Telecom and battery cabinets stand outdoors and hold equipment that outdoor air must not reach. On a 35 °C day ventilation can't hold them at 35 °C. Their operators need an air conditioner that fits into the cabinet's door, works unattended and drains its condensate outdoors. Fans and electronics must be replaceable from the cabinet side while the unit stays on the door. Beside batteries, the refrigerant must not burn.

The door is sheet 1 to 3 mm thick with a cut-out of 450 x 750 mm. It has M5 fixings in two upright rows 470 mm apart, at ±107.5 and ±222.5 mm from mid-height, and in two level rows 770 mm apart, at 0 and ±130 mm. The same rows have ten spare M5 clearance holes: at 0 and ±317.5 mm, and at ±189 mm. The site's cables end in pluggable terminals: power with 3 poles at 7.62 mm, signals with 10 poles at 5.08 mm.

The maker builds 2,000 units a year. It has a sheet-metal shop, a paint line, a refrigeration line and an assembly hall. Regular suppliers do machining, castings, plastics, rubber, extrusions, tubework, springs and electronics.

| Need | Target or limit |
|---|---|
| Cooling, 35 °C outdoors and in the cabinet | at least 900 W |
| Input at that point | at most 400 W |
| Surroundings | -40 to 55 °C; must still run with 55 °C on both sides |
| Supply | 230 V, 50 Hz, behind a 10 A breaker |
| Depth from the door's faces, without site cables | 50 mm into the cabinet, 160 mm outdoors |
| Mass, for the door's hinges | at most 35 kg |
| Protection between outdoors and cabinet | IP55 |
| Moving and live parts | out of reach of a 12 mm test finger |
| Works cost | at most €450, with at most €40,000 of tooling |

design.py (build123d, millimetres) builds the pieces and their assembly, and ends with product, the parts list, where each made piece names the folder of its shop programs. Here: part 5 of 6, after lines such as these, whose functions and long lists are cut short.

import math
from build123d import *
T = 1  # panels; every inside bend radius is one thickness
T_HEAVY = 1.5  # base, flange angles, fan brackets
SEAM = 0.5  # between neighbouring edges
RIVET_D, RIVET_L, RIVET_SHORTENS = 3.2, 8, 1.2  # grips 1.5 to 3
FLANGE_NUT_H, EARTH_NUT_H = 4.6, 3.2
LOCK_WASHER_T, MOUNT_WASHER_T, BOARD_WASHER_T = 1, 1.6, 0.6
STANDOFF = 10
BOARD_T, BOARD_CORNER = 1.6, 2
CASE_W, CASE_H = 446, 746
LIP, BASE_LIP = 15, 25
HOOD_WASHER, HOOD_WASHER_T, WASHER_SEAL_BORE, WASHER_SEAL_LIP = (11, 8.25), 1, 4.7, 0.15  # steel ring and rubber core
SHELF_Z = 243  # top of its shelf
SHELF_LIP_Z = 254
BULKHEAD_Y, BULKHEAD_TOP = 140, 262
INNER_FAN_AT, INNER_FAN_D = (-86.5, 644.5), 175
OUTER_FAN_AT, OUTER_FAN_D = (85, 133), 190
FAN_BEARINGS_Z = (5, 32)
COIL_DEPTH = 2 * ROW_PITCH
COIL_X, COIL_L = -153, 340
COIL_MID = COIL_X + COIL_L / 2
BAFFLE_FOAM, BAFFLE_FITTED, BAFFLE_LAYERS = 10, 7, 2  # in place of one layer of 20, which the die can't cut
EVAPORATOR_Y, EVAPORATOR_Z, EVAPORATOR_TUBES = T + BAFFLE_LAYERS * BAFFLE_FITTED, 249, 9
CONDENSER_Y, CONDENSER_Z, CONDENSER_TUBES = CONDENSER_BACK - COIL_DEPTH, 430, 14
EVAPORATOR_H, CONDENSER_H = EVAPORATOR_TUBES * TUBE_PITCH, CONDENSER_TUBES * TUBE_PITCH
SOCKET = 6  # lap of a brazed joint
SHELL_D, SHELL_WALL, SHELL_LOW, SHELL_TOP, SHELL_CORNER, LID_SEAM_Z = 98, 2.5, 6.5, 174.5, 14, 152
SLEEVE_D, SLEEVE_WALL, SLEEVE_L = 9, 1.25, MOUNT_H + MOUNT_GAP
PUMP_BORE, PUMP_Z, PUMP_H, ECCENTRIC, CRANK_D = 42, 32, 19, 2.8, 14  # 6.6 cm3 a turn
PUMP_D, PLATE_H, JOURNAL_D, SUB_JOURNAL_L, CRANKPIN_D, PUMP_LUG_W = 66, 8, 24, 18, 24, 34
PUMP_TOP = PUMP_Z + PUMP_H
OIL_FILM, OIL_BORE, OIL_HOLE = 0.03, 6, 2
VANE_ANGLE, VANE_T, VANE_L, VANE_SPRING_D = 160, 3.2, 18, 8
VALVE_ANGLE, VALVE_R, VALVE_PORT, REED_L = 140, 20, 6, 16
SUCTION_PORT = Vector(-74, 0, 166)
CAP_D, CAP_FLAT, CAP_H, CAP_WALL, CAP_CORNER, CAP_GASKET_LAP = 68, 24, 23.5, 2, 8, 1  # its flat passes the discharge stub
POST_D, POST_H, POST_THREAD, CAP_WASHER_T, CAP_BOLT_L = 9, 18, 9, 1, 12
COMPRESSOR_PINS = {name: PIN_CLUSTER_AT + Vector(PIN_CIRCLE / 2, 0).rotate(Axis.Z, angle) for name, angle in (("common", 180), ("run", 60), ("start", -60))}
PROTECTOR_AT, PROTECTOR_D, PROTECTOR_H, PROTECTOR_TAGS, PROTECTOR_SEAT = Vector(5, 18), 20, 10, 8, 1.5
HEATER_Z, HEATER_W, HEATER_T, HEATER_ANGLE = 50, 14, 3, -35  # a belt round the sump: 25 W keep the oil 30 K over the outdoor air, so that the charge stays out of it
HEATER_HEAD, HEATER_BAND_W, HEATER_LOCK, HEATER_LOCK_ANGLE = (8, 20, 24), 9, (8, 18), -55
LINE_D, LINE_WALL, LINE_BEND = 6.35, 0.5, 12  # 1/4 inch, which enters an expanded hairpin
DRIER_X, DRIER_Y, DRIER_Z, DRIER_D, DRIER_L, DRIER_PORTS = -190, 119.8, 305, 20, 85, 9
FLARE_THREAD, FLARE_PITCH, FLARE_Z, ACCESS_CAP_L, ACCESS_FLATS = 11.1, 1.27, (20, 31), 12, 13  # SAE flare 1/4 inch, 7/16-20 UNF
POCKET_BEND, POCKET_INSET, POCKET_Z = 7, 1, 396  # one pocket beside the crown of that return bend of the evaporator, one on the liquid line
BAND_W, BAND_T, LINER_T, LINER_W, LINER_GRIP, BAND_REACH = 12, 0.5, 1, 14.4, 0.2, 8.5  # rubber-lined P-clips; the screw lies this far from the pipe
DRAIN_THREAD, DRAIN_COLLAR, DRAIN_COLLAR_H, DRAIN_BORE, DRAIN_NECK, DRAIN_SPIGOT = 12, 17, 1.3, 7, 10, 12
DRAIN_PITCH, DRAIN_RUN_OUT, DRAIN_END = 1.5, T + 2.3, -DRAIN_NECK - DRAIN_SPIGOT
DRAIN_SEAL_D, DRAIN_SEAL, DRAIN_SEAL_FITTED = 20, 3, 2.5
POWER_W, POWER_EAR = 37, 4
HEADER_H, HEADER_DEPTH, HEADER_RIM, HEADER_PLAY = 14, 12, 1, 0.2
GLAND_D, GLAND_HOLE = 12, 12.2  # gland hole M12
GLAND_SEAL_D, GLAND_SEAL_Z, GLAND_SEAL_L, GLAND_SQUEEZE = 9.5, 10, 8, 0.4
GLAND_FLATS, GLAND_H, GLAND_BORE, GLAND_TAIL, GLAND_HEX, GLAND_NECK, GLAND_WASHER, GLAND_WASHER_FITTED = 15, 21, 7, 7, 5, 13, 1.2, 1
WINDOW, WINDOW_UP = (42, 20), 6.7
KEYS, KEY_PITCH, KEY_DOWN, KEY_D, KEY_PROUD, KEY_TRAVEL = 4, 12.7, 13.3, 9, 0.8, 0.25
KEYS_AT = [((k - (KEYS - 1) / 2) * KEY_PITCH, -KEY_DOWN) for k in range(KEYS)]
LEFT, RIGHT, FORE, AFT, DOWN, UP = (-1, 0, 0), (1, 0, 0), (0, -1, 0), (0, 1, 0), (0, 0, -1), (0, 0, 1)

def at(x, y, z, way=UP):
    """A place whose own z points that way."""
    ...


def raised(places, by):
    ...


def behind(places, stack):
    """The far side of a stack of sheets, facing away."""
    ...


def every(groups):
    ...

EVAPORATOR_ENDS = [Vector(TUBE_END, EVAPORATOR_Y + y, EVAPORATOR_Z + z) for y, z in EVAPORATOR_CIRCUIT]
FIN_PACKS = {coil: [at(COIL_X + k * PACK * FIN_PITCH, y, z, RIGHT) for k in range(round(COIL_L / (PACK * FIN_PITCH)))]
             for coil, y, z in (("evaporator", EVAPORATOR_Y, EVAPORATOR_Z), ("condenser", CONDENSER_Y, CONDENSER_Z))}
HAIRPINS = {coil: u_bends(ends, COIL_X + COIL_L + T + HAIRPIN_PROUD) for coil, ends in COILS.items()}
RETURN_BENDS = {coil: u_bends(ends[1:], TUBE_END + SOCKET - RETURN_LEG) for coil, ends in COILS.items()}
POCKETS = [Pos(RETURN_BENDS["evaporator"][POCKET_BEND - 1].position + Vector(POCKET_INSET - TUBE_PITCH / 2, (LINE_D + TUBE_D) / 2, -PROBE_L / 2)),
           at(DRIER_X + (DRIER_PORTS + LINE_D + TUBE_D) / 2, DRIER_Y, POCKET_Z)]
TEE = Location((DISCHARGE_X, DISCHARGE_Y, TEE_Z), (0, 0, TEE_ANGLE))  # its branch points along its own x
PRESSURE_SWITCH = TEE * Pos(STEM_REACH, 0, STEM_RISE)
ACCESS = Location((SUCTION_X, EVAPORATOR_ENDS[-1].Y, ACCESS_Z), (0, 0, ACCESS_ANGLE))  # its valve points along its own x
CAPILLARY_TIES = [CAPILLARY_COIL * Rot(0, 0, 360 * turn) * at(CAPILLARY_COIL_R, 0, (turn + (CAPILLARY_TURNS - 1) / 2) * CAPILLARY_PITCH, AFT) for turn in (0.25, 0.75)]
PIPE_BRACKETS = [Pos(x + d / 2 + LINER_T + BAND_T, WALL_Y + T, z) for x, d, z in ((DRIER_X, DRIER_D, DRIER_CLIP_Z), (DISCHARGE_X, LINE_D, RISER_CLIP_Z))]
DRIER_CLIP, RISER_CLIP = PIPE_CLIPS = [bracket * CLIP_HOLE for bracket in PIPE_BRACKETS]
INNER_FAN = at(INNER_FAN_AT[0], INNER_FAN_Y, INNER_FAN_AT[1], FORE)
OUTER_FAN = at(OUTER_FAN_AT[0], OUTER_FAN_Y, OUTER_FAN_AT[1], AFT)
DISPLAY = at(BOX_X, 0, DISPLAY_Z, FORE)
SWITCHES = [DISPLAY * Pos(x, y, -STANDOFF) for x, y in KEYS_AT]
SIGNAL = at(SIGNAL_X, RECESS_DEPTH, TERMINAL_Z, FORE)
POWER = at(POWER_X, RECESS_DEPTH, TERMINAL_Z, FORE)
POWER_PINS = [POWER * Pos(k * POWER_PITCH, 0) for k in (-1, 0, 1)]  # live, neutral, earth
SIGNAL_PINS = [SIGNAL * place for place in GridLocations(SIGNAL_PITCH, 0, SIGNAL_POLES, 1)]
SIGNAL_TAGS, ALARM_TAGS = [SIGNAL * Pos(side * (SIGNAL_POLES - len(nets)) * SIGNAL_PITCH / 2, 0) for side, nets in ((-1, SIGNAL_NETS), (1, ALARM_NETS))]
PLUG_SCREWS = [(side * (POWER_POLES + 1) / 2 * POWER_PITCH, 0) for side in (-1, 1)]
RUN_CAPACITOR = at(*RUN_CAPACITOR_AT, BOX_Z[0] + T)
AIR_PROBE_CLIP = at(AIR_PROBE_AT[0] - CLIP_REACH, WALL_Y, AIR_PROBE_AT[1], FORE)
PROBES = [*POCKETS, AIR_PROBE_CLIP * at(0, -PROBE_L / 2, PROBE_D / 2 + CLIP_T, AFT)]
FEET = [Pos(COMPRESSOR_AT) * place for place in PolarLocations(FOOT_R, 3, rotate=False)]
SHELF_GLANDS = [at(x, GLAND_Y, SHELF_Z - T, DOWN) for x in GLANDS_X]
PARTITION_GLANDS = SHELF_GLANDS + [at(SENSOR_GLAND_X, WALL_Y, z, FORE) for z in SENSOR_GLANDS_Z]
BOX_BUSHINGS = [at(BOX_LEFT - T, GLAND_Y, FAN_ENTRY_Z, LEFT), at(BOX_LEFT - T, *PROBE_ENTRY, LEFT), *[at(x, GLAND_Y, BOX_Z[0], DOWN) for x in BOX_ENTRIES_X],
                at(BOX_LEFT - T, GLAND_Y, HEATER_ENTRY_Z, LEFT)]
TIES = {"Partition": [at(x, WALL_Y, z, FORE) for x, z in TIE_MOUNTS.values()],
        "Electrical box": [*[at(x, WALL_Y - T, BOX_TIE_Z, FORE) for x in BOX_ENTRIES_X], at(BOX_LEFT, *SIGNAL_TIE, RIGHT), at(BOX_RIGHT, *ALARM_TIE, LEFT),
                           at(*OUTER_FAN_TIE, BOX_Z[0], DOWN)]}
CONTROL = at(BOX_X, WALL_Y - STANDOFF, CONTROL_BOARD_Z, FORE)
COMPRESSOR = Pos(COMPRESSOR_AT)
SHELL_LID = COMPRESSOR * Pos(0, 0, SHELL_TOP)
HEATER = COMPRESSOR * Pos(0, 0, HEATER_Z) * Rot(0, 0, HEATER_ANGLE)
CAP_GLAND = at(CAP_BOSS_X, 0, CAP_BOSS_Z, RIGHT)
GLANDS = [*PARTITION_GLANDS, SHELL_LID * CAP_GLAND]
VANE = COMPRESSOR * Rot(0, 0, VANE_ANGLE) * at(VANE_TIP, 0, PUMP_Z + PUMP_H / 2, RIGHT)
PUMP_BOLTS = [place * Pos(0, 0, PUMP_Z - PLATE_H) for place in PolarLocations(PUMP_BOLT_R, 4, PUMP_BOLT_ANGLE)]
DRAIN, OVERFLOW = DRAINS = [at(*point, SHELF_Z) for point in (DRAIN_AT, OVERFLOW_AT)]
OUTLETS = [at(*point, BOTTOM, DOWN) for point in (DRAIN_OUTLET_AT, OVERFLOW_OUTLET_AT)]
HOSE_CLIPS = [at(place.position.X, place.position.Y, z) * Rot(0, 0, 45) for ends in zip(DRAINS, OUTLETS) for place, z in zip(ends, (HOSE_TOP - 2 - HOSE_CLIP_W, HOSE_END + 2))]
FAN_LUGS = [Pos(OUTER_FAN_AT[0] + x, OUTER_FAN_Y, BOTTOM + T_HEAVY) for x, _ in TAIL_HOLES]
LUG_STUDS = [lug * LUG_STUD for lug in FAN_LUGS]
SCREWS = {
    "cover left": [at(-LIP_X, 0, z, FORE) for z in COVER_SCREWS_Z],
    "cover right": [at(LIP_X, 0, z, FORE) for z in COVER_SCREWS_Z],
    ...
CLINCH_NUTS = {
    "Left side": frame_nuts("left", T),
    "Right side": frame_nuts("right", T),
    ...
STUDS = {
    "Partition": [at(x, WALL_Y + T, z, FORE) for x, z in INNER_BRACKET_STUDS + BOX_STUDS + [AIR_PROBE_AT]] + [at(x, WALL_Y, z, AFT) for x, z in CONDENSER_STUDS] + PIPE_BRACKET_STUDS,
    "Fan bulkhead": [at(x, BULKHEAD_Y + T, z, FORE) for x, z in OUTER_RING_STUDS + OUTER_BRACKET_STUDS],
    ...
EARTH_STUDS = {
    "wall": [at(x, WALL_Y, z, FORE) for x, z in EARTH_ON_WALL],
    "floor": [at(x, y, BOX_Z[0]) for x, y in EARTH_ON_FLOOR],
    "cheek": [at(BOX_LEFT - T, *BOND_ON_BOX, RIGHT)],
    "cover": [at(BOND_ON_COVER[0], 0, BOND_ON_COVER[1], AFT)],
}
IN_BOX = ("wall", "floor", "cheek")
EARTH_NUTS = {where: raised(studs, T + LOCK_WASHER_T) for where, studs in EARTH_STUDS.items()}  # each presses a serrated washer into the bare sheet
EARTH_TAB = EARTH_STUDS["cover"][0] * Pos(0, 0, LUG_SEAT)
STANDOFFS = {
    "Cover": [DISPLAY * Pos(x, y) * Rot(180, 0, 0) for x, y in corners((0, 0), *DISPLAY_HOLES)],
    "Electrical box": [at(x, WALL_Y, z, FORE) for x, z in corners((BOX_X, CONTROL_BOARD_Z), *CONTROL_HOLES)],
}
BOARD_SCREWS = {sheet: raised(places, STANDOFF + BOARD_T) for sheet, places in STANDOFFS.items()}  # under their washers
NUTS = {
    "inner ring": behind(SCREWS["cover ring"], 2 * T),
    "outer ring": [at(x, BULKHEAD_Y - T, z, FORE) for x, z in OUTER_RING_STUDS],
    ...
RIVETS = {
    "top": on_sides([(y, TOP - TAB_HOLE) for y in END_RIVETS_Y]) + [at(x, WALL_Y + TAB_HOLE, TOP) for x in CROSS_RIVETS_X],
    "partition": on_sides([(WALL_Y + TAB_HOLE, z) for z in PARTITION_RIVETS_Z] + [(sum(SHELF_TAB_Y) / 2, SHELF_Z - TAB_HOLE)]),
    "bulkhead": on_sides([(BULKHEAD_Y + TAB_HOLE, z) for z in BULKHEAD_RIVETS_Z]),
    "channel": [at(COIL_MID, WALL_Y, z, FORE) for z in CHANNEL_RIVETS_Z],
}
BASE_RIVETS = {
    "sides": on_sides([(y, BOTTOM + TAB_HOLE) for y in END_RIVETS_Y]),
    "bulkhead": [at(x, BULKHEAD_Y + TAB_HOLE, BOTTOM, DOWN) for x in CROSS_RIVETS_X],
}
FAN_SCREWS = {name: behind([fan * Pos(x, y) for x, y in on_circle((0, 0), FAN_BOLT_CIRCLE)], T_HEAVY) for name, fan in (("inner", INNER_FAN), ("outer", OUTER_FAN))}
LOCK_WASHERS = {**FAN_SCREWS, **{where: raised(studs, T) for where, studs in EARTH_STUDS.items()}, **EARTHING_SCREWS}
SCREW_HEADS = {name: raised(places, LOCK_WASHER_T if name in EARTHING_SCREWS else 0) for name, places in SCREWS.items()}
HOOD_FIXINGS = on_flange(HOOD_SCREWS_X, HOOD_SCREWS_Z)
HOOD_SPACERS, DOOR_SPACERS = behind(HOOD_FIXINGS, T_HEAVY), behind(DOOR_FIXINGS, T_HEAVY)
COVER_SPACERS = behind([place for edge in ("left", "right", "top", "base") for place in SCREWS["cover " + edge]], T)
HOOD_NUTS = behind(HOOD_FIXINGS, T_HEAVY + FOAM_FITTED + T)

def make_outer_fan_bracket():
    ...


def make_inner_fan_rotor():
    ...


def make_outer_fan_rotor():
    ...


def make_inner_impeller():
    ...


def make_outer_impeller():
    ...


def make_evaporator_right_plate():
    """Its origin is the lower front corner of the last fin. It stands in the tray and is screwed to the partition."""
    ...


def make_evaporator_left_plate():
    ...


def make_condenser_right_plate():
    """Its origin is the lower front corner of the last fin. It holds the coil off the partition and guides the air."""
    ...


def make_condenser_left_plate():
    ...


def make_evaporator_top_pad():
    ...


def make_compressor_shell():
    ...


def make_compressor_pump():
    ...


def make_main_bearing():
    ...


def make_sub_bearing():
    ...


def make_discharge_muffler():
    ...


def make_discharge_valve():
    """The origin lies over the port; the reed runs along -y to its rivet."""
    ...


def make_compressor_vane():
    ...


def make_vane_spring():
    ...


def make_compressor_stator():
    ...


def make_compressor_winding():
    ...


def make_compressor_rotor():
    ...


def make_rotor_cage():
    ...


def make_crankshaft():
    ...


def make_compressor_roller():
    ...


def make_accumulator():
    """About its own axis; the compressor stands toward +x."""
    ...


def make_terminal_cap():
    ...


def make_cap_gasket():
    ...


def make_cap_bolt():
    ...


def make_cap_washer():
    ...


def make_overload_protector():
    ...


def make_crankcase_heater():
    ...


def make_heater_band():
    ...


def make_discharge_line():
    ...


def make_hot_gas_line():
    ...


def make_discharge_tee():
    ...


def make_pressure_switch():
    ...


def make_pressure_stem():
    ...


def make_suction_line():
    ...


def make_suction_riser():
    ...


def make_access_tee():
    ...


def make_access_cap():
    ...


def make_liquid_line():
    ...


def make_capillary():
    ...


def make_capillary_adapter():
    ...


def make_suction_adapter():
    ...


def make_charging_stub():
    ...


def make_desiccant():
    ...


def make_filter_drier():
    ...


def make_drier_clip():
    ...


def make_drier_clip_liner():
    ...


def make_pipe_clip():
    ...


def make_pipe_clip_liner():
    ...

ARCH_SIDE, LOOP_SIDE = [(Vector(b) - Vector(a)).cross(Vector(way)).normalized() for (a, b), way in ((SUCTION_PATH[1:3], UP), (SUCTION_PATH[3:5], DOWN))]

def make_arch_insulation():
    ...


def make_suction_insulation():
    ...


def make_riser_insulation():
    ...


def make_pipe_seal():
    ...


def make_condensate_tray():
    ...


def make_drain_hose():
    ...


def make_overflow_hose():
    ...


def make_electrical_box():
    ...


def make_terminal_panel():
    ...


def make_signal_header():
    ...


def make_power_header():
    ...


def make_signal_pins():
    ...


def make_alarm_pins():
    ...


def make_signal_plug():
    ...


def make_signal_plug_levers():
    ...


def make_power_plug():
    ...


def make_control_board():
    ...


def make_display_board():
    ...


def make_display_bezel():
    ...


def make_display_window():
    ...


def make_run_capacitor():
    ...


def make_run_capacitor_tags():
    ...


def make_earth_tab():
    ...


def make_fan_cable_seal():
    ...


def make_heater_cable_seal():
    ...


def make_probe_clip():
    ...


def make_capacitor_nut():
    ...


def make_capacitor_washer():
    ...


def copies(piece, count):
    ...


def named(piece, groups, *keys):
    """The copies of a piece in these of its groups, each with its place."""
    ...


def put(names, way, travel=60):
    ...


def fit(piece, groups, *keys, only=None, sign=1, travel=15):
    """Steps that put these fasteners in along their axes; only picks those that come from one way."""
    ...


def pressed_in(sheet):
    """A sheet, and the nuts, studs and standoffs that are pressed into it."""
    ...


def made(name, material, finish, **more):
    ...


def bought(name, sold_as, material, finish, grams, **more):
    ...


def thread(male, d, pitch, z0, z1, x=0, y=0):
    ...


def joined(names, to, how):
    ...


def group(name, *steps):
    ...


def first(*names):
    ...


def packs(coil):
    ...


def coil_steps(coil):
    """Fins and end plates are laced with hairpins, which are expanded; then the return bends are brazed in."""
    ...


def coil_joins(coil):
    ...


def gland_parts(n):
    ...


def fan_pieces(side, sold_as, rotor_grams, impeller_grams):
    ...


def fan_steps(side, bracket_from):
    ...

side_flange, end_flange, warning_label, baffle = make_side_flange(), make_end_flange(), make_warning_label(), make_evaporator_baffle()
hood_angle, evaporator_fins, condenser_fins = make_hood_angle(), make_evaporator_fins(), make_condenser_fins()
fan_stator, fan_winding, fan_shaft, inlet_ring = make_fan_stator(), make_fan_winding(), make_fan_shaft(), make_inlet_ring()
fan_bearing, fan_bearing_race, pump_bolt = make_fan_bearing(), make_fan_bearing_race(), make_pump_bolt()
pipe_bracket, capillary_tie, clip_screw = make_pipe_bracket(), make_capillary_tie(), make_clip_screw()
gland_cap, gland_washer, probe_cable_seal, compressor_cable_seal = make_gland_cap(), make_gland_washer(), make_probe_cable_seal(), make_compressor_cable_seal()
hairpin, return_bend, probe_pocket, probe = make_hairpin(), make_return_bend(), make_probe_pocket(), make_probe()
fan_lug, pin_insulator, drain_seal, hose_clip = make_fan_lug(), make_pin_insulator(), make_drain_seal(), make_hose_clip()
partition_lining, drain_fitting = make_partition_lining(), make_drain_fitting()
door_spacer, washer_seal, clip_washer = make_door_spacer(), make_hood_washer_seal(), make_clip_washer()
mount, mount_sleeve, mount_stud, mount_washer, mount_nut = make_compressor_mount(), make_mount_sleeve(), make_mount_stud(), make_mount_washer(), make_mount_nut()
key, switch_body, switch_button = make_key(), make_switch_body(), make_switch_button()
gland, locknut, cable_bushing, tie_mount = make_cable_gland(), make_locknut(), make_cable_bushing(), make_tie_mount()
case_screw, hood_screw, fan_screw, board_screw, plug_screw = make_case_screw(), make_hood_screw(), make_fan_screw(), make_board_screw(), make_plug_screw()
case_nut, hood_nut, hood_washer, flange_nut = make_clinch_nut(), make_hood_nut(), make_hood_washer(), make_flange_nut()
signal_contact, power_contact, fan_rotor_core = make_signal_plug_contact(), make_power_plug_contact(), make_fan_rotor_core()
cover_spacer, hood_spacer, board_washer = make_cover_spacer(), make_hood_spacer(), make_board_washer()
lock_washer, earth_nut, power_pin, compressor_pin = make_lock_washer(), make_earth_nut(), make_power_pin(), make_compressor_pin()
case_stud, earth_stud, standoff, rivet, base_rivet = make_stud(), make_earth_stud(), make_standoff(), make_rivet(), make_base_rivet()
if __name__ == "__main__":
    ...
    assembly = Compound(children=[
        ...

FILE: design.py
        INNER_FAN * fan_stator,  # Inner fan stator-1
        INNER_FAN * fan_winding,  # Inner fan winding-1
        *[INNER_FAN * Pos(0, 0, z) * fan_bearing for z in FAN_BEARINGS_Z],  # Inner fan bearing
        *[INNER_FAN * Pos(0, 0, z) * fan_bearing_race for z in FAN_BEARINGS_Z],  # Inner fan bearing race
        INNER_FAN * fan_shaft,  # Inner fan shaft-1
        INNER_FAN * make_inner_fan_rotor(),  # Inner fan rotor-1
        INNER_FAN * fan_rotor_core,  # Inner fan rotor core-1
        INNER_FAN * make_inner_impeller(),  # Inner impeller-1
        at(OUTER_FAN_AT[0], BULKHEAD_Y, OUTER_FAN_AT[1], FORE) * make_outer_fan_bracket(),  # Outer fan bracket-1
        *[place * fan_lug for place in FAN_LUGS],  # Fan lug
        OUTER_FAN * fan_stator,  # Outer fan stator-1
        OUTER_FAN * fan_winding,  # Outer fan winding-1
        *[OUTER_FAN * Pos(0, 0, z) * fan_bearing for z in FAN_BEARINGS_Z],  # Outer fan bearing
        *[OUTER_FAN * Pos(0, 0, z) * fan_bearing_race for z in FAN_BEARINGS_Z],  # Outer fan bearing race
        OUTER_FAN * fan_shaft,  # Outer fan shaft-1
        OUTER_FAN * make_outer_fan_rotor(),  # Outer fan rotor-1
        OUTER_FAN * fan_rotor_core,  # Outer fan rotor core-1
        OUTER_FAN * make_outer_impeller(),  # Outer impeller-1
        at(INNER_FAN_AT[0], T, INNER_FAN_AT[1], AFT) * inlet_ring,  # Inlet ring-1
        at(OUTER_FAN_AT[0], BULKHEAD_Y, OUTER_FAN_AT[1], FORE) * inlet_ring,  # Inlet ring-2

        *[place * evaporator_fins for place in FIN_PACKS["evaporator"]],  # Evaporator fins
        at(COIL_X, EVAPORATOR_Y, EVAPORATOR_Z) * make_evaporator_left_plate(),  # Evaporator left plate-1
        at(COIL_X + COIL_L, EVAPORATOR_Y, EVAPORATOR_Z) * make_evaporator_right_plate(),  # Evaporator right plate-1
        *[at(COIL_MID, T + BAFFLE_FOAM + k * BAFFLE_FITTED, SHELF_LIP_Z + SEAM, FORE) * baffle for k in range(BAFFLE_LAYERS)],  # Evaporator baffle
        at(COIL_MID, EVAPORATOR_Y + COIL_DEPTH / 2, EVAPORATOR_Z + EVAPORATOR_H) * make_evaporator_top_pad(),  # Evaporator top pad-1
        *[place * condenser_fins for place in FIN_PACKS["condenser"]],  # Condenser fins
        at(COIL_X, CONDENSER_Y, CONDENSER_Z) * make_condenser_left_plate(),  # Condenser left plate-1
        at(COIL_X + COIL_L, CONDENSER_Y, CONDENSER_Z) * make_condenser_right_plate(),  # Condenser right plate-1
        *[place * hairpin for place in every(HAIRPINS)],  # Hairpin
        *[place * return_bend for place in every(RETURN_BENDS)],  # Return bend

        COMPRESSOR * make_compressor_shell(),  # Compressor shell-1
        COMPRESSOR * make_compressor_pump(),  # Compressor pump-1
        COMPRESSOR * make_main_bearing(),  # Main bearing-1
        COMPRESSOR * make_sub_bearing(),  # Sub bearing-1
        *[COMPRESSOR * place * pump_bolt for place in PUMP_BOLTS],  # Pump bolt
        COMPRESSOR * make_discharge_muffler(),  # Discharge muffler-1
        COMPRESSOR * make_compressor_stator(),  # Compressor stator-1
        COMPRESSOR * make_compressor_winding(),  # Compressor winding-1
        COMPRESSOR * make_compressor_rotor(),  # Compressor rotor-1
        COMPRESSOR * make_rotor_cage(),  # Rotor cage-1
        COMPRESSOR * make_crankshaft(),  # Crankshaft-1
        COMPRESSOR * Pos(ECCENTRIC, 0, PUMP_Z + OIL_FILM) * make_compressor_roller(),  # Compressor roller-1
        VANE * make_compressor_vane(),  # Compressor vane-1
        VANE * Pos(0, 0, VANE_L) * make_vane_spring(),  # Vane spring-1
        COMPRESSOR * Rot(0, 0, VALVE_ANGLE) * Pos(VALVE_R, 0, PUMP_TOP + PLATE_H) * make_discharge_valve(),  # Discharge valve-1
        COMPRESSOR * Pos(SUCTION_PORT.X, 0) * make_accumulator(),  # Accumulator-1
        *[SHELL_LID * Pos(point) * compressor_pin for point in COMPRESSOR_PINS.values()],  # Compressor pin
        *[SHELL_LID * Pos(point) * pin_insulator for point in COMPRESSOR_PINS.values()],  # Pin insulator
        SHELL_LID * Pos(PROTECTOR_AT) * make_overload_protector(),  # Overload protector-1
        SHELL_LID * make_terminal_cap(),  # Terminal cap-1
        SHELL_LID * make_cap_gasket(),  # Cap gasket-1
        SHELL_LID * Pos(0, 0, CAP_H) * make_cap_washer(),  # Cap washer-1
        SHELL_LID * Pos(0, 0, CAP_H + CAP_WASHER_T) * make_cap_bolt(),  # Cap bolt-1
        HEATER * make_crankcase_heater(),  # Crankcase heater-1
        HEATER * Pos(0, 0, (HEATER_W - HEATER_BAND_W) / 2) * make_heater_band(),  # Heater band-1
        *[place * mount for place in FEET],  # Compressor mount
        *[place * mount_sleeve for place in FEET],  # Mount sleeve
        *[place * mount_stud for place in raised(FEET, -T_HEAVY)],  # Mount stud
        *[place * mount_washer for place in raised(FEET, SLEEVE_L)],  # Mount washer
        *[place * mount_nut for place in raised(FEET, SLEEVE_L + MOUNT_WASHER_T)],  # Mount nut

        Location() * make_discharge_line(),  # Discharge line-1
        TEE * make_discharge_tee(),  # Discharge tee-1
        TEE * make_pressure_stem(),  # Pressure stem-1
        PRESSURE_SWITCH * make_pressure_switch(),  # Pressure switch-1
        Location() * make_hot_gas_line(),  # Hot gas line-1
        Location() * make_liquid_line(),  # Liquid line-1
        at(DRIER_X, DRIER_Y, DRIER_Z) * make_filter_drier(),  # Filter drier-1
        at(DRIER_X, DRIER_Y, DRIER_Z) * make_desiccant(),  # Desiccant-1
        at(DRIER_X - DRIER_PORTS / 2, DRIER_Y, DRIER_Z + DRIER_L - SOCKET) * make_charging_stub(),  # Charging stub-1
        Location() * make_capillary(),  # Capillary-1
        *[place * capillary_tie for place in CAPILLARY_TIES],  # Capillary tie
        at(*EVAPORATOR_ENDS[0], LEFT) * make_capillary_adapter(),  # Capillary adapter-1
        at(*EVAPORATOR_ENDS[-1], LEFT) * make_suction_adapter(),  # Suction adapter-1
        Location() * make_suction_line(),  # Suction line-1
        ACCESS * make_access_tee(),  # Access tee-1
        ACCESS * at(FLARE_Z[1], 0, 0, RIGHT) * make_access_cap(),  # Access cap-1
        Location() * make_suction_riser(),  # Suction riser-1
        Location() * make_arch_insulation(),  # Arch insulation-1
        Location() * make_suction_insulation(),  # Suction insulation-1
        Location() * make_riser_insulation(),  # Riser insulation-1
        at(0, 0, SHELF_Z) * make_pipe_seal(),  # Pipe seal-1
        *[place * probe_pocket for place in POCKETS],  # Probe pocket
        *[place * pipe_bracket for place in PIPE_BRACKETS],  # Pipe bracket
        DRIER_CLIP * make_drier_clip(),  # Drier clip-1
        DRIER_CLIP * make_drier_clip_liner(),  # Drier clip liner-1
        RISER_CLIP * make_pipe_clip(),  # Pipe clip-1
        RISER_CLIP * make_pipe_clip_liner(),  # Pipe clip liner-1
        *[place * clip_washer for place in raised(PIPE_CLIPS, 2 * BAND_T)],  # Clip washer
        *[place * clip_screw for place in raised(PIPE_CLIPS, 2 * BAND_T + LOCK_WASHER_T)],  # Clip screw
        *[place * hood_nut for place in behind(PIPE_CLIPS, T_HEAVY)],  # Clip nut

        DRAIN * make_condensate_tray(),  # Condensate tray-1
        Location() * make_drain_hose(),  # Drain hose-1
        Location() * make_overflow_hose(),  # Overflow hose-1
        *[place * hose_clip for place in HOSE_CLIPS],  # Hose clip
        *[place * drain_fitting for place in OUTLETS],  # Drain fitting
        *[place * drain_seal for place in behind(DRAINS, T) + behind(OUTLETS, T_HEAVY)],  # Drain seal
        *[place * locknut for place in behind(OUTLETS, T_HEAVY + DRAIN_SEAL_FITTED)],  # Drain nut

        Location() * make_electrical_box(),  # Electrical box-1
        Location() * make_terminal_panel(),  # Terminal panel-1
        CONTROL * make_control_board(),  # Control board-1
        RUN_CAPACITOR * make_run_capacitor(),  # Run capacitor-1
        RUN_CAPACITOR * make_run_capacitor_tags(),  # Run capacitor tags-1
        behind([RUN_CAPACITOR], T)[0] * make_capacitor_washer(),  # Capacitor washer-1
        behind([RUN_CAPACITOR], T + LOCK_WASHER_T)[0] * make_capacitor_nut(),  # Capacitor nut-1
        SIGNAL * make_signal_header(),  # Signal header-1
        SIGNAL_TAGS * make_signal_pins(),  # Signal pins-1
        ALARM_TAGS * make_alarm_pins(),  # Alarm pins-1
        SIGNAL * Pos(0, 0, HEADER_RIM) * make_signal_plug(),  # Signal plug-1
        SIGNAL * Pos(0, 0, HEADER_RIM) * make_signal_plug_levers(),  # Signal plug levers-1
        *[place * signal_contact for place in raised(SIGNAL_PINS, HEADER_RIM)],  # Signal plug contact
        POWER * make_power_header(),  # Power header-1
        *[place * power_pin for place in POWER_PINS],  # Power pin
        POWER * Pos(0, 0, HEADER_RIM) * make_power_plug(),  # Power plug-1
        *[place * power_contact for place in raised(POWER_PINS, HEADER_RIM)],  # Power plug contact
        *[POWER * Pos(x, y, HEADER_RIM + POWER_EAR) * plug_screw for x, y in PLUG_SCREWS],  # Plug screw
        *[place * gland for place in GLANDS],  # Cable gland
        *[place * gland_cap for place in GLANDS],  # Gland cap
        *[place * gland_washer for place in GLANDS],  # Gland washer
        *[place * compressor_cable_seal for place in raised([GLANDS[0], GLANDS[-1]], GLAND_SEAL_Z)],  # Compressor cable seal
        raised(GLANDS, GLAND_SEAL_Z)[1] * make_fan_cable_seal(),  # Fan cable seal-1
        raised(GLANDS, GLAND_SEAL_Z)[2] * make_heater_cable_seal(),  # Heater cable seal-1
        *[place * probe_cable_seal for place in raised(PARTITION_GLANDS, GLAND_SEAL_Z)[len(SHELF_GLANDS):]],  # Probe cable seal
        *[place * locknut for place in behind(PARTITION_GLANDS, T)],  # Gland nut
        *[place * cable_bushing for place in BOX_BUSHINGS],  # Cable bushing
        *[place * tie_mount for place in every(TIES)],  # Tie mount
        *[place * probe for place in PROBES],  # Probe
        AIR_PROBE_CLIP * make_probe_clip(),  # Probe clip-1

        DISPLAY * make_display_bezel(),  # Display bezel-1
        DISPLAY * Pos(0, WINDOW_UP) * make_display_window(),  # Display window-1
        DISPLAY * Pos(0, 0, -STANDOFF - BOARD_T) * make_display_board(),  # Display board-1
        *[DISPLAY * Pos(x, y) * key for x, y in KEYS_AT],  # Key
        *[place * switch_body for place in SWITCHES],  # Switch body
        *[place * switch_button for place in SWITCHES],  # Switch button

        *[place * case_screw for place in every(SCREW_HEADS)],  # Case screw
        *[place * cover_spacer for place in COVER_SPACERS],  # Cover spacer
        *[place * hood_spacer for place in HOOD_SPACERS],  # Hood spacer
        *[place * door_spacer for place in DOOR_SPACERS],  # Door spacer
        *[place * hood_screw for place in raised(HOOD_FIXINGS, HOOD_WASHER_T)],  # Hood screw
        *[place * hood_washer for place in HOOD_FIXINGS],  # Hood washer
        *[place * washer_seal for place in HOOD_FIXINGS],  # Hood washer seal
        *[place * hood_nut for place in HOOD_NUTS],  # Hood nut
        *[place * fan_screw for place in raised(every(FAN_SCREWS), LOCK_WASHER_T)],  # Fan screw
        *[place * lock_washer for place in every(LOCK_WASHERS)],  # Lock washer
        *[place * board_screw for place in raised(every(BOARD_SCREWS), BOARD_WASHER_T)],  # Board screw
        *[place * board_washer for place in every(BOARD_SCREWS)],  # Board washer
        *[place * case_nut for place in every(CLINCH_NUTS)],  # Clinch nut
        *[place * case_stud for place in every(STUDS)],  # Stud
        *[place * case_stud for place in LUG_STUDS],  # Lug stud
        *[place * earth_stud for place in every(EARTH_STUDS)],  # Earth stud
        *[place * earth_nut for place in every(EARTH_NUTS)],  # Earth nut
        EARTH_TAB * make_earth_tab(),  # Earth tab-1
        *[place * standoff for place in every(STANDOFFS)],  # Standoff
        *[place * flange_nut for place in every(NUTS)],  # Flange nut
        *[place * rivet for place in every(RIVETS)],  # Rivet
        *[place * base_rivet for place in every(BASE_RIVETS)],  # Base rivet
    ])

    STEEL, PAINT, ZINC, GREEN = "galvanised steel DX51D", "#dedfdc paint", "zinc steel", "#6fbf62 plastic"
    PAINTED = ["Cover", "Cover rail", "Hood", "Hood angle", "Side flange", "End flange", "Left side", "Right side", "Top panel", "Base pan", "Fan lug",
               "Fan bulkhead", "Bulkhead rib", "Electrical box", "Terminal panel"]
    BARE = ["Partition", "Partition channel", "Inner fan bracket", "Outer fan bracket", "Condenser left plate", "Condenser right plate", "Pipe bracket"]
    # Foam is closed-cell EPDM, 20 kPa at a third squeezed; baffle and exhaust seal are the soft, half-closed kind, 3 kPa
    FOAMS = ["Flange gasket", "Cover gasket", "Cover lining", "Partition lining", "Shelf lining", "Exhaust seal", "Evaporator baffle", "Evaporator top pad", "Pipe seal"]
    # Tube is soft Cu-DHP, and in the hairpins grooved inside
    COPPER = ["Return bend", "Discharge line", "Hot gas line", "Liquid line", "Capillary", "Capillary adapter", "Suction adapter", "Suction line", "Suction riser", "Probe pocket"]
    HERMETIC = "hermetic rotary compressor R134a, 6.6 cm3, tropical motor 230 V 420 W, with accumulator and thermal overload protector"
    COMPRESSOR_PARTS = {"Compressor shell": ("mild steel", "black paint", 1340), "Compressor pump": ("cast iron", "cast iron", 370),
                        "Main bearing": ("cast iron", "cast iron", 220), "Sub bearing": ("cast iron", "cast iron", 205), "Pump bolt": ("bolt steel 23MnB4", "blackened steel", 4),
                        "Discharge muffler": ("steel DC01", "steel", 32), "Crankshaft": ("ductile iron", "steel", 168), "Compressor roller": ("cast iron", "steel", 79),
                        "Rotor cage": ("aluminium 1350", "aluminium", 86), "Compressor stator": ("electrical steel", "steel", 1610),
                        "Compressor winding": ("copper winding", "copper", 550), "Compressor rotor": ("electrical steel", "steel", 715), "Compressor vane": ("high-speed steel M2", "steel", 8),
                        "Vane spring": ("spring steel", "steel", 1), "Discharge valve": ("spring steel", "steel", 3), "Accumulator": ("mild steel", "black paint", 180),
                        "Compressor pin": ("nickel-plated steel", "nickel", 1.05), "Pin insulator": ("glass", "white", 0.6)}
    SIGNAL_HEADER = "feed-through header for pluggable terminal, 10 poles, 5.08 pitch, 250 V, solder tags, pole 7 left empty, snaps into panels of 0.9 to 1.25"
    SIGNAL_PLUG = "pluggable spring terminal, 10 poles, 5.08 pitch"
    POWER_HEADER = "feed-through header for pluggable terminal, 3 poles, 7.62 pitch, 400 V 20 A, tags 6.3, snaps into panels of 0.9 to 1.25"
    POWER_PLUG = "pluggable screw terminal, 3 poles, 7.62 pitch, 400 V 20 A, screw flanges"
    CAPACITOR = "motor run capacitor 18 uF 450 V, 40 x 70, tags, M8 stud"
    SWITCH = "sealed tactile switch 6 x 6 x 7.3 with square stem, 1.6 N"
    RIVET = (f"stainless blind rivet {RIVET_D} x {RIVET_L}, closed end", "stainless steel 304", "stainless steel", 0.8)
    TERMINAL_COVER = "weatherproof terminal cap of the compressor, tapped M12 x 1.5, with gasket of silicone sponge"
    SEALING_WASHER = "bonded sealing washer M5, stainless ring 11 x 1 with an EPDM core that grips the thread"
    GLAND = "UV-proof nylon cable gland M12 x 1.5 for 3 to 7 mm, IP68"
    CUT_OUT = "high-pressure switch for R134a, opens at 26 bar and resets at 20, potted, with 1/4 inch stem and lead"
    DRIER = "spun copper filter drier 20 x 85, molecular sieve between two screens, two inlets"
    ACCESS_VALVE = "access tee for 8 mm tube, with Schrader valve 1/4 inch SAE and sealing cap"
    BELT = "crankcase belt heater 230 V 25 W for shells of 90 to 110, double-insulated silicone, IP67, with thermostat 40 C, thermal fuse, worm-drive band and lead"
    P_CLIP = "P-clip {} mm, band 12 wide, rubber-lined stainless steel, M5"
    LOCKNUT = ("locknut M12 x 1.5, nylon", "PA6", "light grey plastic", 1)
    EACH_KEY = range(1, KEYS + 1)
    HOSES = ["Drain hose-1", "Overflow hose-1"]

    pieces = {
        **{name: piece for names, material, finish in ((PAINTED, STEEL, PAINT), (BARE, STEEL, ZINC), (FOAMS, "foam", "black foam"), (COPPER, "copper", "copper"))
           for each in names for name, piece in made(each, material, finish).items()},
        **made("Hairpin", "copper", "copper", set=True),
        **made("Charging stub", "copper", "copper", set=True),
        **made("Back panel", "aluminium 5052-H32", PAINT),
        **made("Evaporator left plate", "aluminium 5052-H32", "aluminium"),
        **made("Evaporator right plate", "aluminium 5052-H32", "aluminium"),
        **made("Evaporator fins", "aluminium 1050-H14", "#4f8296 aluminium"),
        **made("Condenser fins", "aluminium 1050-H14", "aluminium"),
        **made("Warning label", "PET", "white plastic"),
        **made("Notice label", "PET", "white plastic"),
        **made("Condensate tray", "ABS", "dark grey plastic"),
        **made("Drain fitting", "acetal (POM)", "black plastic", threads=[thread(True, DRAIN_THREAD, DRAIN_PITCH, -DRAIN_RUN_OUT, -DRAIN_NECK)]),
        **made("Drain seal", "rubber EPDM", "black rubber"),
        **made("Control board", "FR4", "green"),
        **made("Display board", "FR4", "green"),
        **made("Display bezel", "ABS V0", "#a3a1ab plastic"),
        **made("Display window", "acrylic", "#3a3c40 plastic"),  # smoked: the digits shine through it
        **made("Key", "ABS V0", "#b9b8c0 plastic"),

        **fan_pieces("Inner", "backward-curved fan 175, external-rotor motor 230 V 45 W with ball bearings and thermal cut-out", 162, 120),
        **fan_pieces("Outer", "backward-curved fan 190, external-rotor motor 230 V 58 W with sealed ball bearings and thermal cut-out", 185, 150),
        **bought("Inlet ring", "fan inlet ring, throat 125.5, four holes on 158", STEEL, ZINC, 108),
        **{name: piece for each, data in COMPRESSOR_PARTS.items() for name, piece in bought(each, HERMETIC, *data).items()},
        **bought("Overload protector", HERMETIC, "bakelite", "black plastic", 10),
        **bought("Compressor shell", HERMETIC, *COMPRESSOR_PARTS["Compressor shell"], threads=[thread(False, 5, 0.8, SHELL_TOP + POST_H, SHELL_TOP + POST_H - POST_THREAD)]),
        **bought("Terminal cap", TERMINAL_COVER, "PBT-GF30 V0", "black plastic", 23,
                 threads=[{"male": False, "d": GLAND_D, "pitch": 1.5, "from": CAP_GLAND.position, "to": (CAP_GLAND * Pos(0, 0, -GLAND_TAIL)).position}]),
        **bought("Cap gasket", TERMINAL_COVER, "foam", "black foam", 0.6),
        **bought("Cap washer", "nylon sealing washer M5, 5.1 x 10 x 1", "PA6", "white plastic", 0.07),
        **bought("Cap bolt", "hexagon bolt M5x12, stainless A2, with a patch of thread lock", "stainless steel 304", "stainless steel", 3.1, threads=[thread(True, 5, 0.8, 0, -CAP_BOLT_L)]),
        **bought("Compressor mount", "hollow rubber mounting grommet 22 x 22, 40 Shore A", "rubber EPDM", "black rubber", 4),
        **bought("Mount sleeve", "spacer sleeve 9 x 6.5 x 23", "mild steel", ZINC, 5.5),
        **bought("Crankcase heater", BELT, "silicone", "#b5482f rubber", 20, flexible=True),
        **bought("Heater band", BELT, "stainless steel 304", "stainless steel", 22, flexible=True),
        **bought("Access tee", ACCESS_VALVE, "brass", "brass", 22,
                 threads=[{"male": True, "d": FLARE_THREAD, "pitch": FLARE_PITCH, "from": [FLARE_Z[0], 0, 0], "to": [FLARE_Z[1], 0, 0]}]),

        **bought("Access cap", ACCESS_VALVE, "brass", "brass", 6.7, threads=[thread(False, FLARE_THREAD, FLARE_PITCH, CAP_WALL - ACCESS_CAP_L, 0)]),
        **bought("Filter drier", DRIER, "copper", "copper", 34),
        **bought("Desiccant", DRIER, "molecular sieve", "#cdbf9f plastic", 10),
        **bought("Discharge tee", "copper capillary tee for 1/4 inch tube", "copper", "copper", 6),
        **bought("Pressure switch", CUT_OUT, "brass", "brass", 22),
        **bought("Pressure stem", CUT_OUT, "copper", "copper", 5),
        **bought("Drier clip", P_CLIP.format(DRIER_D), "stainless steel 304", "stainless steel", 5.1, flexible=True),
        **bought("Drier clip liner", P_CLIP.format(DRIER_D), "rubber EPDM", "black rubber", 1.4, flexible=True),
        **bought("Pipe clip", P_CLIP.format(LINE_D), "stainless steel 304", "stainless steel", 2.5, flexible=True),
        **bought("Pipe clip liner", P_CLIP.format(LINE_D), "rubber EPDM", "black rubber", 0.45, flexible=True),
        **bought("Capillary tie", "cable tie 2.5 x 100, black nylon, 80 N", "PA6", "black plastic", 0.2, flexible=True),
        **bought("Arch insulation", "slit closed-cell pipe insulation 8 x 6, 95 long", "foam", "black foam", 2),
        **bought("Suction insulation", "slit closed-cell pipe insulation 8 x 6, 280 long", "foam", "black foam", 5.5),
        **bought("Riser insulation", "slit closed-cell pipe insulation 8 x 6, 195 long", "foam", "black foam", 4),
        **bought("Right sealant", "neutral silicone sealant, bead 5, 600 long", "silicone", "grey rubber", 8.5),
        **bought("Seam sealant", "neutral silicone sealant, bead 5, 1000 long", "silicone", "grey rubber", 13),
        **bought("Top sealant", "neutral silicone sealant, bead 5, 480 long", "silicone", "grey rubber", 6.5),
        **bought("Base sealant", "neutral silicone sealant, bead 5, 780 long", "silicone", "grey rubber", 11.5),
        **bought("Flange sealant", "neutral silicone sealant, bead 3, 3000 long", "silicone", "grey rubber", 14.5),
        **bought("Drain hose", "silicone hose 12 x 9, 225 long", "silicone", "light grey rubber", 13),
        **bought("Overflow hose", "silicone hose 12 x 9, 226 long", "silicone", "light grey rubber", 13),
        **bought("Hose clip", "stainless spring band hose clip 12", "stainless spring steel 301", "stainless steel", 2, flexible=True),
        **bought("Drain nut", *LOCKNUT, threads=[thread(False, DRAIN_THREAD, DRAIN_PITCH, 0, 5)]),

        **bought("Run capacitor", CAPACITOR, "pp filled with film and resin", "white plastic", 100, threads=[thread(True, 8, 1.25, -10, 0)]),
        **bought("Run capacitor tags", CAPACITOR, "tinned brass", "tinned", 2.9),
        **bought("Signal header", SIGNAL_HEADER, "PA6 V0", GREEN, 7),
        **bought("Signal pins", SIGNAL_HEADER, "tinned brass", "tinned", 1.5),
        **bought("Alarm pins", SIGNAL_HEADER, "tinned brass", "tinned", 0.75),
        **bought("Signal plug", SIGNAL_PLUG, "PA6 V0", GREEN, 8),
        **bought("Signal plug contact", SIGNAL_PLUG, "tinned brass", "tinned", 0.5),
        **bought("Signal plug levers", SIGNAL_PLUG, "PA6 V0", "#f08a3c plastic", 1),
        **bought("Power header", POWER_HEADER, "PA6 V0", GREEN, 6, threads=[thread(False, 3, 0.5, HEADER_RIM, HEADER_RIM - 8, x, y) for x, y in PLUG_SCREWS]),
        **bought("Power pin", POWER_HEADER, "tinned brass", "tinned", 0.44),
        **bought("Power plug", POWER_PLUG, "PA6 V0", GREEN, 7),
        **bought("Power plug contact", POWER_PLUG, "tinned brass", "tinned", 1.6),
        **bought("Earth tab", "stud-mounted push-on tab 6.3 x 0.8, M4", "tinned brass", "tinned", 0.8),
        **bought("Cable gland", GLAND, "PA6", "light grey plastic", 2, threads=[thread(True, GLAND_D, 1.5, GLAND_WASHER_FITTED, -GLAND_TAIL)]),
        **bought("Gland cap", GLAND, "PA6", "light grey plastic", 1.4),
        **{name: piece for each, grams in (("Gland washer", 0.1), ("Compressor cable seal", 0.35), ("Fan cable seal", 0.4), ("Heater cable seal", 0.45), ("Probe cable seal", 0.55))
           for name, piece in bought(each, GLAND, "rubber EPDM", "black rubber", grams).items()},
        **bought("Gland nut", *LOCKNUT, threads=[thread(False, GLAND_D, 1.5, 0, 5)]),
        **bought("Cable bushing", "nylon snap bushing (grommet) for a 12 mm hole in panels to 1.25", "PA6", "black plastic", 0.4, flexible=True),
        **bought("Tie mount", "self-adhesive cable tie mount 19 x 19", "PA6", "white plastic", 0.8),
        **bought("Probe", "NTC thermistor probe 10k, 6 x 25, with lead", "copper", "nickel", 4),
        **bought("Probe clip", "nylon P-clip 6 mm, 10 wide, M4, black", "PA6", "black plastic", 0.65, flexible=True),
        **bought("Switch body", SWITCH, "PA6", "black plastic", 0.25),
        **bought("Switch button", SWITCH, "pom", "grey plastic", 0.055),

        **bought("Case screw", "wafer head screw M4x8, cross recess, stainless A2, with a patch of sealing thread lock", "stainless steel 304", "stainless steel", 1.2, threads=[thread(True, 4, 0.7, 0, -8)]),
        **bought("Flange nut", "serrated flange nut M4, class 8, zinc plated", "steel, class 8", ZINC, 1.46, threads=[thread(False, 4, 0.7, 0, FLANGE_NUT_H)]),
        **bought("Mount washer", "large washer M6, 6.4 x 18 x 1.6, stainless A2", "stainless steel 304", "stainless steel", 2.8),
        **{name: piece for each, d, grams in (("Board washer", 3, 0.1), ("Lock washer", 4, 0.25), ("Clip washer", 5, 0.4), ("Capacitor washer", 8, 0.9))
           for name, piece in bought(each, f"serrated lock washer M{d}, stainless A2", "stainless steel 304", "stainless steel", grams).items()},
        **bought("Cover spacer", "spacer 7 x 4.3 x 2, zinc plated", "mild steel", ZINC, 0.38),
        **bought("Hood spacer", "spacer 10 x 5.3 x 2, zinc plated", "mild steel", ZINC, 0.89),
        **bought("Door spacer", "spacer 10 x 6.4 x 2, stainless A2, blackened", "stainless steel 304", "blackened steel", 0.73),
        **bought("Hood washer", SEALING_WASHER, "stainless steel 304", "stainless steel", 0.33),
        **bought("Hood washer seal", SEALING_WASHER, "rubber EPDM", "black rubber", 0.055),
        **bought("Rivet", *RIVET, set=True),
        **bought("Base rivet", *RIVET, set=True),
        "Hood screw": {"bought": "ISO7045 M5x12", "finish": "stainless steel"},
        "Hood nut": {"bought": "CLINCH M5"},
        "Clip screw": {"bought": "ISO7045 M5x8", "finish": "stainless steel"},
        "Clip nut": {"bought": "CLINCH M5"},
        "Fan screw": {"bought": "ISO7045 M4x8", "finish": "stainless steel"},
        "Board screw": {"bought": "ISO7045 M3x6", "finish": "stainless steel"},
        "Plug screw": {"bought": "ISO7045 M3x10"},
        "Clinch nut": {"bought": "CLINCH M4"},
        "Stud": {"bought": "STUD M4x10"},
        "Lug stud": {"bought": "STUD M4x10"},
        "Earth stud": {"bought": "STUD M4x15"},
        "Earth nut": {"bought": "ISO4032 M4", "finish": "stainless steel"},
        "Mount stud": {"bought": "STUD M6x35"},
        "Mount nut": {"bought": "ISO7040 M6", "finish": "stainless steel"},
        "Capacitor nut": {"bought": "ISO4035 M8", "finish": "stainless steel"},
        "Standoff": {"bought": "STANDOFF M3x10"},
    }

    joins = [
        *[join for piece, groups, how in (("Clinch nut", CLINCH_NUTS, "press"), ("Stud", STUDS, "press"), ("Standoff", STANDOFFS, "press"), ("Tie mount", TIES, "glue"))
          for sheet in groups for join in joined(named(piece, groups, sheet), f"{sheet}-1", how)],
        *[[name, f"Hood angle-{k // 2 + 1}" if k < 4 else "Hood-1", "press"] for k, name in enumerate(copies("Hood nut", len(HOOD_NUTS)))],
        *joined(copies("Hood angle", 2), "Hood-1", "weld"),  # spot welds
        ["Cover rail-1", "Cover-1", "weld"],  # spot welds
        ["Bulkhead rib-1", "Fan bulkhead-1", "weld"],  # spot welds
        *joined(copies("Fan lug", 2), "Base pan-1", "weld"),  # spot welds
        *[[f"Lug stud-{n}", f"Fan lug-{n}", "press"] for n in (1, 2)],
        *joined(named("Earth stud", EARTH_STUDS, *IN_BOX), "Electrical box-1", "press"),
        *joined(named("Earth stud", EARTH_STUDS, "cover"), "Cover-1", "press"),
        *joined(copies("Mount stud", 3), "Base pan-1", "press"),
        *[[f"Clip nut-{n}", f"Pipe bracket-{n}", "press"] for n in (1, 2)],

        # With 35 degrees C on both sides it boils at 17 and condenses at 50: 6.6 cm3 at 2850 rpm draw 6.7 g/s, and each gram takes up 150 J: 1000 W.
        ["Compressor shell-1", "Discharge line-1", "solder"],
        *joined(["Discharge line-1", "Pressure stem-1", "Hot gas line-1"], "Discharge tee-1", "solder"),
        ["Pressure switch-1", "Pressure stem-1", "solder"],
        [f"Hairpin-{EVAPORATOR_TUBES + 1}", "Hot gas line-1", "solder"],
        *coil_joins("condenser"),
        *joined([f"Hairpin-{EVAPORATOR_TUBES + CONDENSER_TUBES}", "Probe pocket-2"], "Liquid line-1", "solder"),
        *joined(["Liquid line-1", "Charging stub-1", "Capillary-1"], "Filter drier-1", "solder"),
        *joined(["Capillary-1", "Hairpin-1"], "Capillary adapter-1", "solder"),
        *coil_joins("evaporator"),
        ["Probe pocket-1", f"Return bend-{POCKET_BEND}", "solder"],
        [f"Hairpin-{EVAPORATOR_TUBES}", "Suction adapter-1", "solder"],
        *joined(["Suction adapter-1", "Access tee-1"], "Suction riser-1", "solder"),
        *joined(["Access tee-1", "Accumulator-1"], "Suction line-1", "solder"),

        # Self-adhesive foam and film, and sealant. Tray and probes are bedded in silicone, and can be pulled out of it.
        *joined(["Cover gasket-1", "Cover lining-1", "Evaporator baffle-1", "Display bezel-1", "Notice label-1", *copies("Warning label", 2)], "Cover-1", "glue"),
        *joined([*copies("Partition lining", 2), "Shelf lining-1", "Pipe seal-1", "Right sealant-1", "Seam sealant-1", "Top sealant-1", "Condensate tray-1", *copies("Drain seal", 2)], "Partition-1", "glue"),
        *joined(copies("Side flange", 2) + copies("End flange", 2), "Flange gasket-1", "glue"),
        *joined(["Base sealant-1", "Flange sealant-1"], "Base pan-1", "glue"),
        *joined(["Condenser left plate-1", "Condenser right plate-1"], "Exhaust seal-1", "glue"),
        ["Evaporator baffle-2", "Evaporator baffle-1", "glue"],
        *joined(["Arch insulation-1", "Suction insulation-1"], "Suction line-1", "glue"),
        ["Riser insulation-1", "Suction riser-1", "glue"],
        *joined(packs("evaporator"), "Evaporator top pad-1", "glue"),
        ["Display window-1", "Display bezel-1", "glue"],
        *[[f"Probe-{n}", f"Probe pocket-{n}", "glue"] for n in (1, 2)],

        *joined(["Signal header-1", "Power header-1"], "Terminal panel-1", "snap"),
        *joined(copies("Cable bushing", len(BOX_BUSHINGS)), "Electrical box-1", "snap"),
        ["Signal plug-1", "Signal header-1", "snap"],
        *[[hose, spigot, "press"] for n, hose in enumerate(HOSES, 1) for spigot in ("Condensate tray-1", f"Drain fitting-{n}")],
        *[[clip, HOSES[k // 2], "clamp"] for k, clip in enumerate(copies("Hose clip", len(HOSE_CLIPS)))],
        ["Crankcase heater-1", "Compressor shell-1", "clamp"],
        ["Probe clip-1", "Probe-3", "clamp"],
        ["Drier clip liner-1", "Filter drier-1", "clamp"],
        ["Pipe clip liner-1", "Discharge line-1", "clamp"],
        *joined(copies("Capillary tie", 2), "Capillary-1", "tie"),
        *joined(copies("Switch body", KEYS), "Display board-1", "solder"),
        *[[f"Key-{n}", f"Switch button-{n}", "press"] for n in EACH_KEY],  # a key that works loose is still captive by its brim
    ]

    order = [
        # Base and compressor, with its two lines standing up.
        *[group(f"fan lug {n}", first(f"Fan lug-{n}"), put(f"Lug stud-{n}", AFT, 15)) for n in (1, 2)],
        *pressed_in("Base pan"), put(copies("Mount stud", 3), DOWN), put("@fan lug 1", UP), put("@fan lug 2", UP),
        put(copies("Drain fitting", 2), DOWN), put(["Drain seal-3", "Drain seal-4"], UP), put(copies("Drain nut", 2), UP),
        group("bulkhead", *pressed_in("Fan bulkhead"), put("Bulkhead rib-1", FORE), put("Inlet ring-2", FORE), *fit("Flange nut", NUTS, "outer ring")),
        put("@bulkhead", UP), *fit("Base rivet", BASE_RIVETS, "bulkhead"),
        group("discharge line", first("Discharge line-1"), put("Discharge tee-1", UP, 20), put("Hot gas line-1", UP, 20), put(["Pressure stem-1", "Pressure switch-1"], TEE.x_axis.direction, 20)),
        group("suction line", first("Suction line-1"), put(["Access tee-1", "Access cap-1"], UP, 20), put("Suction riser-1", UP, 20)),  # the valve's core is out for brazing
        group("compressor", first(*[copy for name in COMPRESSOR_PARTS for copy in copies(name, {"Compressor pin": 3, "Pin insulator": 3, "Pump bolt": len(PUMP_BOLTS)}.get(name, 1))]),
              put("@discharge line", UP, 20), put("@suction line", UP, 20), put(copies("Compressor mount", 3), DOWN, 30), put(copies("Mount sleeve", 3), DOWN, 30)),
        put("@compressor", UP), put(copies("Mount washer", 3), UP, 15), put(copies("Mount nut", 3), UP, 15),

        # The chassis carries both coils. It slides on to the lines, which are brazed from the open left side.
        group("evaporator", *coil_steps("evaporator"), put(["Capillary adapter-1", "Suction adapter-1"], LEFT, 25), put("Probe pocket-1", AFT, 20)),
        group("condenser", *coil_steps("condenser")),
        group("drier", first("Filter drier-1", "Desiccant-1"), put("Charging stub-1", UP), put("Liquid line-1", UP), put("Capillary-1", DOWN, 20), put("Probe pocket-2", RIGHT, 20)),
        group("right side", *pressed_in("Right side")),
        *[group(f"pipe bracket {n}", first(f"Pipe bracket-{n}"), put(f"Clip nut-{n}", RIGHT, 15)) for n in (1, 2)],
        group("chassis", *pressed_in("Partition"), put("Partition channel-1", AFT), *fit("Rivet", RIVETS, "channel"), *fit("Tie mount", TIES, "Partition"),
              put("@right side", RIGHT), *fit("Rivet", RIVETS, "partition", only=RIGHT), *fit("Flange nut", NUTS, "partition right bond"), {"put": ["Right sealant-1"], "in_place": "poured"},
              put("Condensate tray-1", UP), put(copies("Drain seal", 2), DOWN),
              *[put(gland_parts(n), place.z_axis.direction, 40) for n, place in enumerate(SHELF_GLANDS, 1)],
              put(copies("Gland nut", len(SHELF_GLANDS)), UP, 40), put("Shelf lining-1", DOWN), {"put": ["@evaporator"], "path": [(0, 0, 12), (0, -100, 0)]}, *fit("Case screw", SCREWS, "evaporator"),
              put(copies("Partition lining", 2), AFT), put("@condenser", AFT, 80), *fit("Flange nut", NUTS, "condenser"), {"put": ["@drier"], "path": [(-30, 0, 0), (0, 0, -15), (-60, 0, 0)]},
              put("@pipe bracket 1", AFT), put("@pipe bracket 2", AFT), *fit("Flange nut", NUTS, "pipes")),
        put("@chassis", RIGHT, CASE_W), *fit("Base rivet", BASE_RIVETS, "sides", only=RIGHT), *fit("Rivet", RIVETS, "bulkhead", only=RIGHT),
        {"put": list(named("Flange nut", NUTS, "base bond")), "path": [[-15, 0, 0], [0, 0, 60], [-15, 0, 0], [0, -120, 0]]},
        {"put": list(named("Flange nut", NUTS, "bulkhead bond")), "path": [[-30, 0, 0], [0, 40, 0]]},

        # The circuit is leak-tested and evacuated from both sides, at the open stub and the access valve. It is charged through the stub, which is then pinched.
        # After that: clips, insulation, seals, probes, heater and hoses, then the rest of the case.
        *[{"put": [f"{name} clip-1", f"{name} clip liner-1"], "in_place": "opened"} for name in ("Drier", "Pipe")], put(copies("Clip washer", 2), LEFT), put(copies("Clip screw", 2), LEFT),
        {"put": copies("Capillary tie", 2), "in_place": "tied"},
        {"put": ["Arch insulation-1"], "path": [ARCH_SIDE * 16, ARCH_SIDE.cross(Vector(DOWN)) * 100]}, put("Suction insulation-1", LOOP_SIDE),
        {"put": ["Riser insulation-1"], "path": [(0, 25, 0), (-60, 0, 0)]},
        *[step for n in (4, 5) for step in (put(gland_parts(n), FORE, 40), {"put": [f"Gland nut-{n}"], "path": [(0, 8, 0), (0, 0, 12), (0, 12, 0), (-60, 0, 0)]})],
        put("Pipe seal-1", LEFT), {"put": ["Probe-1"], "path": [(0, 0, 30), (0, 20, 0), (-70, 0, 0)]}, put("Probe-2", UP, 30),
        {"put": ["Crankcase heater-1", "Heater band-1"], "in_place": "opened"},
        {"put": HOSES, "in_place": "threaded"}, {"put": copies("Hose clip", len(HOSE_CLIPS)), "in_place": "opened"},
        group("left side", *pressed_in("Left side")), {"put": ["Seam sealant-1"], "in_place": "poured"}, put("@left side", LEFT),
        *fit("Base rivet", BASE_RIVETS, "sides", only=LEFT), *fit("Rivet", RIVETS, "partition", "bulkhead", only=LEFT), *fit("Flange nut", NUTS, "partition left bond"),
        group("top", *pressed_in("Top panel")), put("@top", UP), *fit("Rivet", RIVETS, "top"),
        {"put": list(named("Flange nut", NUTS, "partition top bond")), "path": [[0, 0, -20], [0, 80, 0]]},
        {"put": ["Top sealant-1", "Base sealant-1"], "in_place": "poured"}, put("Evaporator top pad-1", UP, 20),

        # Fans and electrics.
        group("protector", first("Overload protector-1")), {"put": ["@protector"], "path": [[0, 0, 20], [0, -120, 0]]},
        group("terminal cap", first("Terminal cap-1", "Cap gasket-1"), put(gland_parts(6), RIGHT, 40)), {"put": ["@terminal cap"], "path": [[0, 0, 19], [0, -120, 0]]},
        {"put": ["Cap washer-1"], "path": [[0, 0, 5], [0, -100, 0]]}, {"put": ["Cap bolt-1"], "path": [[0, 0, 13], [0, -100, 0]]},
        group("outer fan", *fan_steps("Outer", FORE)), {"put": ["@outer fan"], "path": [[0, -50, 0], [0, 0, 8], [0, -100, 0]]},
        *fit("Flange nut", NUTS, "outer fan", travel=BULKHEAD_Y + LIP), {"put": list(named("Flange nut", NUTS, "fan tails")), "path": [[0, -25, 0], [0, 0, 10], [0, -80, 0]]},
